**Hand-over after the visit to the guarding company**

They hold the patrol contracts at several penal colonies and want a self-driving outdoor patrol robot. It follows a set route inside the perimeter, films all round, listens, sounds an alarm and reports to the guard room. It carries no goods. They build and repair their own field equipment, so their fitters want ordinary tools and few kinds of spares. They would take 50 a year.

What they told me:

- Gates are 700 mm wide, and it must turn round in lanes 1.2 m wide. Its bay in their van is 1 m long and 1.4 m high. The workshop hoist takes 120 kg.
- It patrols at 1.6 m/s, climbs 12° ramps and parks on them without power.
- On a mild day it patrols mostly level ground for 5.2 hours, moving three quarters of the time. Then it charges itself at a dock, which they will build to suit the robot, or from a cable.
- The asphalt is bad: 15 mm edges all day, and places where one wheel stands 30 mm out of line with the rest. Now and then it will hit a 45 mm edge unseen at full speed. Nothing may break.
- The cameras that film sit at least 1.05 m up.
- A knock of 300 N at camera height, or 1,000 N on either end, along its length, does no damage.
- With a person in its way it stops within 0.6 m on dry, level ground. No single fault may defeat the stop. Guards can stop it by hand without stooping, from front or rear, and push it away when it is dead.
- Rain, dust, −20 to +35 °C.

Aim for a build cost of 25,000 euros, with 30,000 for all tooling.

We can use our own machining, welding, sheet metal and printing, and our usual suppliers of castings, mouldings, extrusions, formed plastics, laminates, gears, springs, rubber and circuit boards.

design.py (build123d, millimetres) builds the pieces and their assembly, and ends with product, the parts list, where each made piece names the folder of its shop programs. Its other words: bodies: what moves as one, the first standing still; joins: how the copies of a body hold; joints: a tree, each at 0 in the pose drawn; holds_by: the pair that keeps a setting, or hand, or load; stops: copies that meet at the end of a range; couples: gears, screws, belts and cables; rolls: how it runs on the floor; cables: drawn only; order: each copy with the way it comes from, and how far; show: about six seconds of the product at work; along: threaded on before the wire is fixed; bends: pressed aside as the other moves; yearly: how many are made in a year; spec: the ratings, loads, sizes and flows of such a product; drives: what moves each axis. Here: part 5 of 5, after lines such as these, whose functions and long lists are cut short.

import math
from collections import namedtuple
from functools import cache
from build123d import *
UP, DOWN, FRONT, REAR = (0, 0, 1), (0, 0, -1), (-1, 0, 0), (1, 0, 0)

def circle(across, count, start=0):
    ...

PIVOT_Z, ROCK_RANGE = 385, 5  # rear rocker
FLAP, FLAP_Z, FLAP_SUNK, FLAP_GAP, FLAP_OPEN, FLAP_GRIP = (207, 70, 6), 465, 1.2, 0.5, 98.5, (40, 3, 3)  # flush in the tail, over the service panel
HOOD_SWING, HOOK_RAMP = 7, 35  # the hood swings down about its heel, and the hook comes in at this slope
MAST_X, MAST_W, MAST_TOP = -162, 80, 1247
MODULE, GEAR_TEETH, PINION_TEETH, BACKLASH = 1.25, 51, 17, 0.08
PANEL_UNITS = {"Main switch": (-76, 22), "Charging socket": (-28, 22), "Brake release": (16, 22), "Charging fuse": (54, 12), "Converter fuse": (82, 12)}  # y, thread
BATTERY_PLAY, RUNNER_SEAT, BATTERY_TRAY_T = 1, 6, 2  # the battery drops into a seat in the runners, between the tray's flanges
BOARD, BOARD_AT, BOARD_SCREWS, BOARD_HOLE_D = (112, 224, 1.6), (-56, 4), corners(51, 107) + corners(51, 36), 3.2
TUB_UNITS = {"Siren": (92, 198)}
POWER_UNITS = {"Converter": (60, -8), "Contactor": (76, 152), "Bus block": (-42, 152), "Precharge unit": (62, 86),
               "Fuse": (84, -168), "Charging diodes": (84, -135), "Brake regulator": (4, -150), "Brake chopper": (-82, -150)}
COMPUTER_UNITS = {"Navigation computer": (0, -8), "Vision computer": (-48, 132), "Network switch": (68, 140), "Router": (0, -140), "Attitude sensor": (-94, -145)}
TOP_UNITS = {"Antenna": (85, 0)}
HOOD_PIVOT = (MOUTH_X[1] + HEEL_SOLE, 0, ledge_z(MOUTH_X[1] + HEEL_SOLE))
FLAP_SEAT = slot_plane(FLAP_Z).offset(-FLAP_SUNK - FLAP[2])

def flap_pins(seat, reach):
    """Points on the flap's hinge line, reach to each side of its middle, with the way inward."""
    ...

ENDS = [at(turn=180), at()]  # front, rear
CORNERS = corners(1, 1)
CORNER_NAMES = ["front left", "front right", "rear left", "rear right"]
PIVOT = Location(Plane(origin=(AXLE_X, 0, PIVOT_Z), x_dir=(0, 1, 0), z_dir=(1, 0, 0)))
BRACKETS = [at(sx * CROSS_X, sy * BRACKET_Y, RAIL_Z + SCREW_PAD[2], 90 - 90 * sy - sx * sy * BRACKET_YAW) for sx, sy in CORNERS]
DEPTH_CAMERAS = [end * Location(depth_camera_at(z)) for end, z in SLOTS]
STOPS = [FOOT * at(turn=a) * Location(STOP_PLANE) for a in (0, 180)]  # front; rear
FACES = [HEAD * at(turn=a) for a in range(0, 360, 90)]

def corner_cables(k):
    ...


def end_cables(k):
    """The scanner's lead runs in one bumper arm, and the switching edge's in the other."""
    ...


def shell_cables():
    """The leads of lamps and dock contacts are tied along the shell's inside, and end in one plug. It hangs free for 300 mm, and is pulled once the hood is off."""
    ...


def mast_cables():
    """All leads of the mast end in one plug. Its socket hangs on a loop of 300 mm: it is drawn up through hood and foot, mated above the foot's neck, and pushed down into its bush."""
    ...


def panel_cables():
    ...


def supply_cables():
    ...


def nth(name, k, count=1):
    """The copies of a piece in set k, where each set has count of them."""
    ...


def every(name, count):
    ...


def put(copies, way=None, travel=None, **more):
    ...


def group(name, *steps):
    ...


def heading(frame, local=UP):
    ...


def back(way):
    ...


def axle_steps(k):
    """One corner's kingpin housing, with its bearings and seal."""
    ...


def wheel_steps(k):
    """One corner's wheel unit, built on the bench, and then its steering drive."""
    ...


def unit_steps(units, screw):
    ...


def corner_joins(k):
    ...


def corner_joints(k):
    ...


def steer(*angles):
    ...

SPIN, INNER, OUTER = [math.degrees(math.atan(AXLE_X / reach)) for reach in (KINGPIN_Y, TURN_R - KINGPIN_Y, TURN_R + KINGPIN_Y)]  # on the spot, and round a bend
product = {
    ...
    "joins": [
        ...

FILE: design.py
        *[[guide, "Mast plate-1", "press"] for guide in every("Mast guide", 2)], ["Mast bush-1", "Mast foot-1", "press"], ["Mast socket-1", "Mast bush-1", "press"],
        *[[f"Rivet nut-{k + 8}", f"Upright-{k}", "crimp"] for k in range(1, 5)],
        *[[seal, "Lidar deck-1", "press"] for seal in every("Coax seal", 4)], *[[f"Rivet nut-{k + 1}", f"Rung-{2 * (k // 4) + k % 2 + 1}", "crimp"] for k in range(8)],
        *[[post, "Power tray-1", "press"] for post in every("Board standoff", len(BOARD_SCREWS))], *[[bush, "Pivot block-1", "press"] for bush in every("Pivot bush", 2)],
        *[join for k in range(4) for join in corner_joins(k)],
    ],
    "joints": [{"name": "rocker", "type": "hinge", "on": "chassis", "moves": "rocker", "at": list(PIVOT.position), "axis": REAR, "range": [-ROCK_RANGE, ROCK_RANGE], "holds_by": "load"},
               {"name": "flap", "type": "hinge", "on": "chassis", "moves": "flap", "at": list(flap_pins(FLAP_SEAT, 0)[0][0]), "axis": [0, -1, 0], "range": [0, FLAP_OPEN], "holds_by": "hand"},
               *[joint for k in range(4) for joint in corner_joints(k)]],
    "stops": [{"joint": "rocker", "at": s * ROCK_RANGE, "between": [f"Buffer-{k}", f"Rail-{k}"]} for k, s in ((1, -1), (2, 1))]
    + [{"joint": "flap", "at": angle, "between": ["Service flap-1", "Flap frame-1"]} for angle in (0, FLAP_OPEN)],
    "bends": [[f"Well seal-{k}", f"Kingpin housing-{k}"] for k in (3, 4)],
    "couples": [{"follows": f"{name} pinion", "drive": f"{name} steering", "ratio": -GEAR_TEETH / PINION_TEETH, "between": [f"Pinion-{k + 1}", f"Steering gear-{k + 1}"]} for k, name in enumerate(CORNER_NAMES)],
    "drives": [drive for k, name in enumerate(CORNER_NAMES) for drive in (
        {"joint": f"{name} steering", "by": [f"Steering motor-{k + 1}", f"Steering motor shaft-{k + 1}"], "rated": 14, "peak": 28, "speed": 120, "brake": False},
        {"joint": f"{name} wheel", "by": [f"Wheel stator-{k + 1}", f"Wheel rotor-{k + 1}"], "rated": 8, "peak": 18, "speed": 850, "brake": True})],
    "rolls": {"along": FRONT, "wheels": [[f"{name} wheel", f"Tyre-{k + 1}"] for k, name in enumerate(CORNER_NAMES)]},
    #   25.6 V, 60 A: battery, fuse, main switch (6 mm2, 125 C); the minus goes straight to the bus block, and is bonded to the tub.
    #   29 V, 15 A: the plus of the dock contacts (through the shell's plug) and that of the charging socket meet behind a diode each, and go through the 20 A fuse to the battery's
    #     one-way charging port; each minus has its own lead to the bus block. So the bare contacts are dead off the dock, with the cable charger in too.
    #   25.6 V drive bus, 4 x 20 A: contactor, bus block, and one cable (2 x 2.5 mm2, CAN, torque-off and brake lines) to each corner's driver.
    #     The precharge unit fills the drivers' capacitors at 2.6 A before the contactor closes; the chopper takes what the motors feed back.
    #   24 V brake rail, 3 A: the brake regulator holds 23.5 to 24.5 V, from the pack (15 A fuse) or from a charger; the brakes are free from 21.6 to 25.2. The drive bus can't feed it.
    #     On the safety board it passes both stop relays and the controller's own switch, and a 26 V suppressor lies across the coils. That switch opens first, so the contacts break no current.
    #     The release key opens both stop loops and bridges relays and switch through two contacts in series, even with a flat pack if a charger is in: 30 N then push the robot.
    #     At every start the board reads the point between these contacts, before and after it frees the brakes. If that is live, one has stuck, and the brakes go on again.
    #   12 V, 20 A: converter, fed ahead of the contactor through the 15 A fuse, to both computers, switch, router and safety board, which feeds scanners, lamps, siren and fan, and makes its own 3.3 V.
    # Each driver: channel 1 runs the hub motor (6 A, 14 A peak) and reads its Hall sensors and ring encoder through one cable, which carries the brake line (0.75 A) too and parts at a plug on the fork.
    #   It is torsion cable for 180 degrees a metre, and has 550 mm free between the kingpin's foot and its clip: 165 degrees a metre at full lock.
    #   Channel 2 runs the steering servo (3.5 A, 8 A peak) and reads the kingpin's absolute encoder on a cable of its own.
    # Safety board: both stop buttons, the panel's interlocks (a charging plug, the brake release) and both switching edges lie in two closed loops, each holding a force-guided relay.
    #   Each loop starts at a resettable 0.2 A fuse, so that a lead which chafes on the frame only stops the robot.
    #   Either relay takes the drivers' torque off and opens the brake rail; the first drops the contactor too. The controller arms them again only if both, and the contactor's mirror contact, have fallen back.
    #   To start: arm, precharge, close the contactor, let the motors hold, and only then free the brakes. To park, the brakes go on before the torque goes off, and the relays stay in.
    #   To back off an obstacle it bridges the pressed edge, by one force-guided relay in each loop, each with its own pin and read-back. A timer that only the closed edge charges
    #   allows that while the edge is pressed, and for 1.8 s at most from the press, whatever the controller does. The stop buttons and the other edge stay in the loops.
    #   From 1.6 m/s the robot stops in 0.54 m, two scans included, and from 0.1 m/s within the edge's 10 mm. Under each bumper a scanner sweeps a level plane 114 above the road, clear of
    #   edge, arms and tyres, and watches 0.8 m ahead over a width of 735. The board drops the relays above 0.1 m/s if that field isn't clear, or the robot goes sideways, spins or backs off.
    #   Its sockets are keyed by series, pitch and pole count, so that a lead fits only those that have its pin-out.
    # Vision computer: four cameras by coax, two depth cameras and the microphone. Switch: lidar, computers, router. Navigation computer: CAN, attitude sensor, battery data.
    # The body sheds rain, and is not sealed. The fan draws through the mat in the floor and blows up the duct; the air falls past computers, trays and drivers, and leaves at the hood's joint
    #   and the drain slots, which keeps dust out. 16 l/s carry 125 W at 7 K, and 12 l/s at 9 K with a dirty mat. Battery and drivers, which sit low, are IP65.
    # The shell lifts off once its plug and the depth cameras' two USB plugs, all above its rim, are pulled.
    # Wheel, scanner and edge leads go through their bores with crimped contacts, which then click into the plug's keyed housing; the cameras' 3.5 mm MMCX plugs pass their holes; all seals on them are slit.
    # A lead with several cores is drawn as one cable, and the ties that hold the harness to frames and shell every 150 mm are left out
    "cables": [*[c for k in range(4) for c in corner_cables(k)], *end_cables(0), *end_cables(1), *shell_cables(), *mast_cables(), *panel_cables(), *supply_cables()],
    "order": [
        put(every("Cross member", 2)), put(every("Rail", 2), UP, 20), put(every("Screw pad", 10), UP, 20), put(every("Beam pad", 2), DOWN, 30), put(every("Pivot lug", 2), UP, 60),
        group("tub", put("Tub-1"), put(every("Clinch nut", 2), DOWN, 10), put(every("Clinch nut", 8)[2:], FRONT, 10), put(every("Clinch nut", 14)[8:], REAR, 10), *unit_steps(TUB_UNITS, "Floor unit screw"),
              *[put(nth("Small clinch nut", k, 8), way, 10) for k, way in enumerate((FRONT, REAR, UP))],
              group("fan", put("Filter box-1"), put("Fan-1", UP, 10), put(every("Fan screw", 4), DOWN, 40)), put("@fan", UP, 30), put("Filter mat-1", DOWN, 20), put("Filter grille-1", DOWN, 10), put(every("Grille screw", 4), DOWN, 15),
              put("Flank seal-1", (0, -1, 0), 10), put("Flank seal-2", (0, 1, 0), 10), put("Microphone-1", DOWN, 45), put("Microphone nut-1", UP, 45)),
        put("@tub", DOWN, 60), put(nth("Tub bolt", 0, 4), FRONT, 48), put(nth("Tub washer", 0, 4), REAR, 15), put(nth("Tub nut", 0, 4), REAR, 15),
        put(nth("Tub bolt", 1, 4), REAR, 46), put(nth("Tub washer", 1, 4), FRONT, 15), put(nth("Tub nut", 1, 4), FRONT, 15),
        group("front axle", put("Axle beam-1"), *axle_steps(0), *axle_steps(1)), put("@front axle", DOWN, 40), put(every("Beam bolt", 4), DOWN, 40),
        group("rear axle", put("Axle beam-2"), *axle_steps(2), *axle_steps(3), put(every("Buffer", 2), UP, 15),
              group("pivot", put("Pivot block-1"), put("Pivot bush-1", FRONT, 30), put("Pivot bush-2", REAR, 30)), put("@pivot", UP, 15), put(every("Block screw", 4), DOWN, 35)),
        put("@rear axle", DOWN, 70), put(every("Pivot shim", 2), UP, 45), put("Pivot shaft-1", REAR, 140), put("Keeper screw-1", REAR, 20), put("Pivot washer-1", FRONT, 20), put("Pivot nut-1", FRONT, 16),
        *[step for k in range(2) for step in (
            group(f"wing {k}", put(nth("Wing", k)), put(nth("Well seal", k, 2), DOWN, 30), put(nth("Fender cleat", k, 2), DOWN, 40),
                  *[s for c in range(4 * k, 4 * k + 4) for s in (group(f"cleat {c}", put(nth("Cleat", c)), put(nth("Cleat insert", c), DOWN, 15)), put(f"@cleat {c}", DOWN, 40))]),
            put(f"@wing {k}", DOWN, 200))],
        put(every("Fender washer", 4), DOWN, 10), put(every("Fender screw", 4), DOWN, 20),
        group("bumpers", put(every("Bumper arm", 2)), put(nth("Grommet", 0, 3)[:2] + nth("Grommet", 1, 3)[:2], UP, 6), put("Grommet-3", (0, 1, 0), 6), put("Grommet-6", (0, -1, 0), 6),
              put(every("Bumper plate", 2), UP, 20), put(every("Bumper bolt", 8), DOWN, 40), put(every("Bumper nut", 8), UP, 15),
              *[step for k, way in enumerate((FRONT, REAR)) for step in (put(nth("Arm plug", k, 2), way, 60), put(nth("Switching edge", k), way, 30))], put(every("Scanner", 2), UP, 30), put(every("Scanner screw", 8), DOWN, 35)),
        put("@bumpers", DOWN, 40), put(every("Arm bolt", 4), DOWN, 40),
        *[put(nth(name, k, 2), path=[[0, 0, 20], [inward, 0, 0], [0, 0, 300]]) for name in ("Arm washer", "Arm nut") for k, inward in enumerate((50, -50))], put(every("Tail cleat screw", 4) + every("Nose cleat screw", 4), DOWN, 35),
        *[step for k in range(4) for step in wheel_steps(k)],
        *[step for k, (sx, sy) in enumerate(CORNERS) for step in (put(nth("Driver", k), path=[[-sx * 3, 0, 0], [0, sy * 200, 0]]), put(nth("Driver screw", k, 4), (-sx, 0, 0), 20))],
        *[put(pieces, path=[[0, 0, 30], [0, -460, 0]]) for pieces in ("Battery tray-1", every("Battery runner", 2))], put(every("Runner screw", 6), DOWN, 20),
        put("Battery-1", path=[[0, 0, RUNNER_SEAT], [0, -460, 0]]), put(every("Clamp rod", 2), UP, 300),
        group("clamp", put("Battery clamp-1"), put("Battery mat-1", DOWN, 10)), put("@clamp", UP, 90), put(every("Clamp nut", 2), UP, 30),
        group("duct", put("Duct foot-1"), put(every("Duct insert", 2), (0, 1, 0), 15), put("Air duct-1", UP, 40)), put("@duct", UP, 280),
        *[put(f"Tub side-{k}", path=[[0, 0, 24], [0, s * 80, 0]]) for k, s in ((1, -1), (2, 1))], put(nth("Side screw", 0, 6), REAR, 20), put(nth("Side screw", 1, 6), FRONT, 20), put(every("Duct screw", 2), (0, 1, 0), 20),
        group("panel", put("Service panel-1"), put([f"{name}-1" for name in PANEL_UNITS], REAR, 45), put(every("Panel nut", 5)[2:] + every("Fuse nut", 2), FRONT, 45)),
        put("@panel", UP, 30), put(every("Panel washer", 2), UP, 10), put(every("Panel bolt", 2), UP, 30),

        group("upper frame", put(every("Foot bar", 2)), put(every("Upright", 4), UP, 20), put(every("Rung", 4), UP, 500), put(every("Cross rung", 2), UP, 120), put("Top plate-1", UP, 20), put(every("Lifting lug", 4), UP, 10),
              group("stool", put("Mast stool-1"), put("Mast plate-1", UP, 20)), put("@stool", UP, 20), put(every("Mast guide", 2), UP, 15), put(every("Rivet nut", 8), UP, 15), *unit_steps(TOP_UNITS, "Antenna screw"),
              *[put(f"{name}-{first + k}", (0, sy, 0), 20) for name, first in (("Rivet nut", 9), ("Cable clip", 1), ("Cable clip screw", 1)) for k, (sx, sy) in enumerate(CORNERS)]),
        put("@upper frame", UP, 30), put(every("Frame washer", 4), UP, 10), put(every("Frame bolt", 4), UP, 30),
        group("power tray", put("Power tray-1"), put(every("Board standoff", len(BOARD_SCREWS)), DOWN, 15), *unit_steps(POWER_UNITS, "Power unit screw"), put("Safety board-1", UP, 20), put(every("Board screw", len(BOARD_SCREWS)), UP, 12)),
        put("@power tray", path=[[0, 0, 6], [0, -400, 0]]), put(nth("Tray washer", 0, 4), UP, 10), put(nth("Tray bolt", 0, 4), UP, 20),
        group("computer tray", put("Computer tray-1"), *unit_steps(COMPUTER_UNITS, "Computer unit screw"), put(["Shell socket-1", "Shell plug-1"], UP, 45), put("Panel nut-6", DOWN, 45)),
        put("@computer tray", path=[[0, 0, 6], [0, -400, 0]]), put(nth("Tray washer", 1, 4), UP, 10), put(nth("Tray bolt", 1, 4), UP, 20),
        group("shell", put("Lower shell-1"), *[put(f"Shell bracket-{k + 1}", heading(p, (0, -1, 0)), 30) for k, p in enumerate(BRACKETS)],
              *[put(f"{name} {hand}-{k + 1}", heading(end, Vector(-1, -s, 0).normalized()), 30) for name in ("Lamp lens", "LED strip") for hand, s in (("A", 1), ("B", -1)) for k, end in enumerate(ENDS)],
              *[step for k, bezel in enumerate(("Front bezel-1", "Rear bezel-1")) for sight in [heading(DEPTH_CAMERAS[k], REAR)] for step in (
                  group(f"slot {k}", put(bezel), put(nth("Depth camera", k), back(sight), 50), put(nth("Depth camera screw", k, 2), heading(DEPTH_CAMERAS[k], DOWN), 15), put(nth("Window", k), sight, 15)),
                  put(f"@slot {k}", back(sight), 50))],
              group("dock", put("Dock block-1"), put(every("Contact insert", 4), REAR, 15), put(every("Dock contact", 2), REAR, 10), put(every("Contact screw", 4), REAR, 15)), put("@dock", REAR, 20),
              group("flap frame", put("Flap frame-1"), put("Flap magnet-1", FLAP_SEAT.z_dir, 15), group("flap leaf", put("Service flap-1"), put("Flap magnet-2", -FLAP_SEAT.z_dir, 10)), put("@flap leaf", FLAP_SEAT.z_dir, 15),
                    put("Flap pin-1", (0, -1, 0), 30), put("Flap pin-2", (0, 1, 0), 30)), put("@flap frame", FRONT, 30)),
        put("@shell", UP, 900), put(every("Shell washer", 4), UP, 600), put(every("Shell screw", 4), UP, 600),
        group("hood", put("Hood-1"), put("Brow-1", FRONT, 100), put("Hood hook-1", DOWN, 30), put("Hood heel-1", FRONT, 30)),
        put("@hood", UP, 480, turn={"at": HOOD_PIVOT, "axis": [0, 1, 0], "angle": HOOD_SWING}), put("Mast gasket-1", UP, 10),
        group("foot", put("Mast foot-1"), put(every("Mast sleeve", 4), DOWN, 15), put("Stop guard-1", heading(STOPS[0]), 10),
              *[step for k, name in enumerate(("Mast stop button-1", "Rear stop button-1")) for step in (put(name, heading(STOPS[k]), 40), put(nth("Panel nut", k), back(heading(STOPS[k])), 30))]),
        put("@foot", UP, 20), put(every("Mast washer", 4), UP, 100), put(every("Mast bolt", 4), UP, 120),
        group("mast connector", put(["Mast socket-1", "Mast plug-1"]), put("Mast bush-1", DOWN, 30)), put("@mast connector", UP, 110),
        group("sensor head", put("Head floor-1"), put(every("Mast post", 4), DOWN, 10), put(every("Upper post screw", 4), UP, 20), put(every("Camera", 4), UP, 10), put(every("Camera screw", 8), DOWN, 15),
              group("head", put("Head tube-1"), *[put(f"Camera dome-{k + 1}", heading(face, REAR), 10) for k, face in enumerate(FACES)], put("Head cap-1", UP, 20)), put("@head", UP, 60), put("Cap screw-1", DOWN, 90),
              group("lidar", put("Lidar deck-1"), put(every("Coax seal", 4), UP, 10), put("Deck O-ring-1", UP, 5), put(["Lidar base-1", "Lidar window-1", "Lidar cap-1"], UP, 10), put(every("Lidar screw", 4), DOWN, 30)),
              put("@lidar", DOWN, 110), put(every("Lower post screw", 4), DOWN, 30)),
        put("@sensor head", UP, 30), *[put(f"Deck screw-{k + 1}", (x, y, 0), 16) for k, (x, y) in enumerate(circle(2, 4))],
    ],
    "show": [
        {"light": True, "move": steer(0, 0, 0, 0), "seconds": 0.5},
        {"move": {"roll": 900}, "seconds": 1.5},
        {"move": steer(INNER, OUTER, -INNER, -OUTER), "seconds": 0.8},
        {"move": steer(-SPIN, SPIN, SPIN, -SPIN), "seconds": 1},
        {"move": steer(90, 90, 90, 90), "seconds": 1.2},
        {"move": steer(0, 0, 0, 0), "seconds": 0.8},
        {"move": {"roll": 1800}, "seconds": 1.5},
    ],
    "spec": {
        "size": [894, 635, MAST_TOP], "grams": 108000,
        # 141 W for the 12 V units at their ratings and 8 for idle drivers; on the move for three quarters of the time, with 78 W for the brakes, 63 for level asphalt at 1.6 m/s and 10 for steering; 1830 Wh are usable, and 1460 once the pack has aged
        "volts": 25.6, "watts": 262, "run_hours": 5.2, "hot": {"Battery-1": 45},
        "loads": [{"on": "Head tube-1", "newtons": 300, "way": REAR}, {"on": "Bumper plate-1", "newtons": 1000, "way": REAR}],  # a knock on the mast, and a bump at creeping speed
    },
}
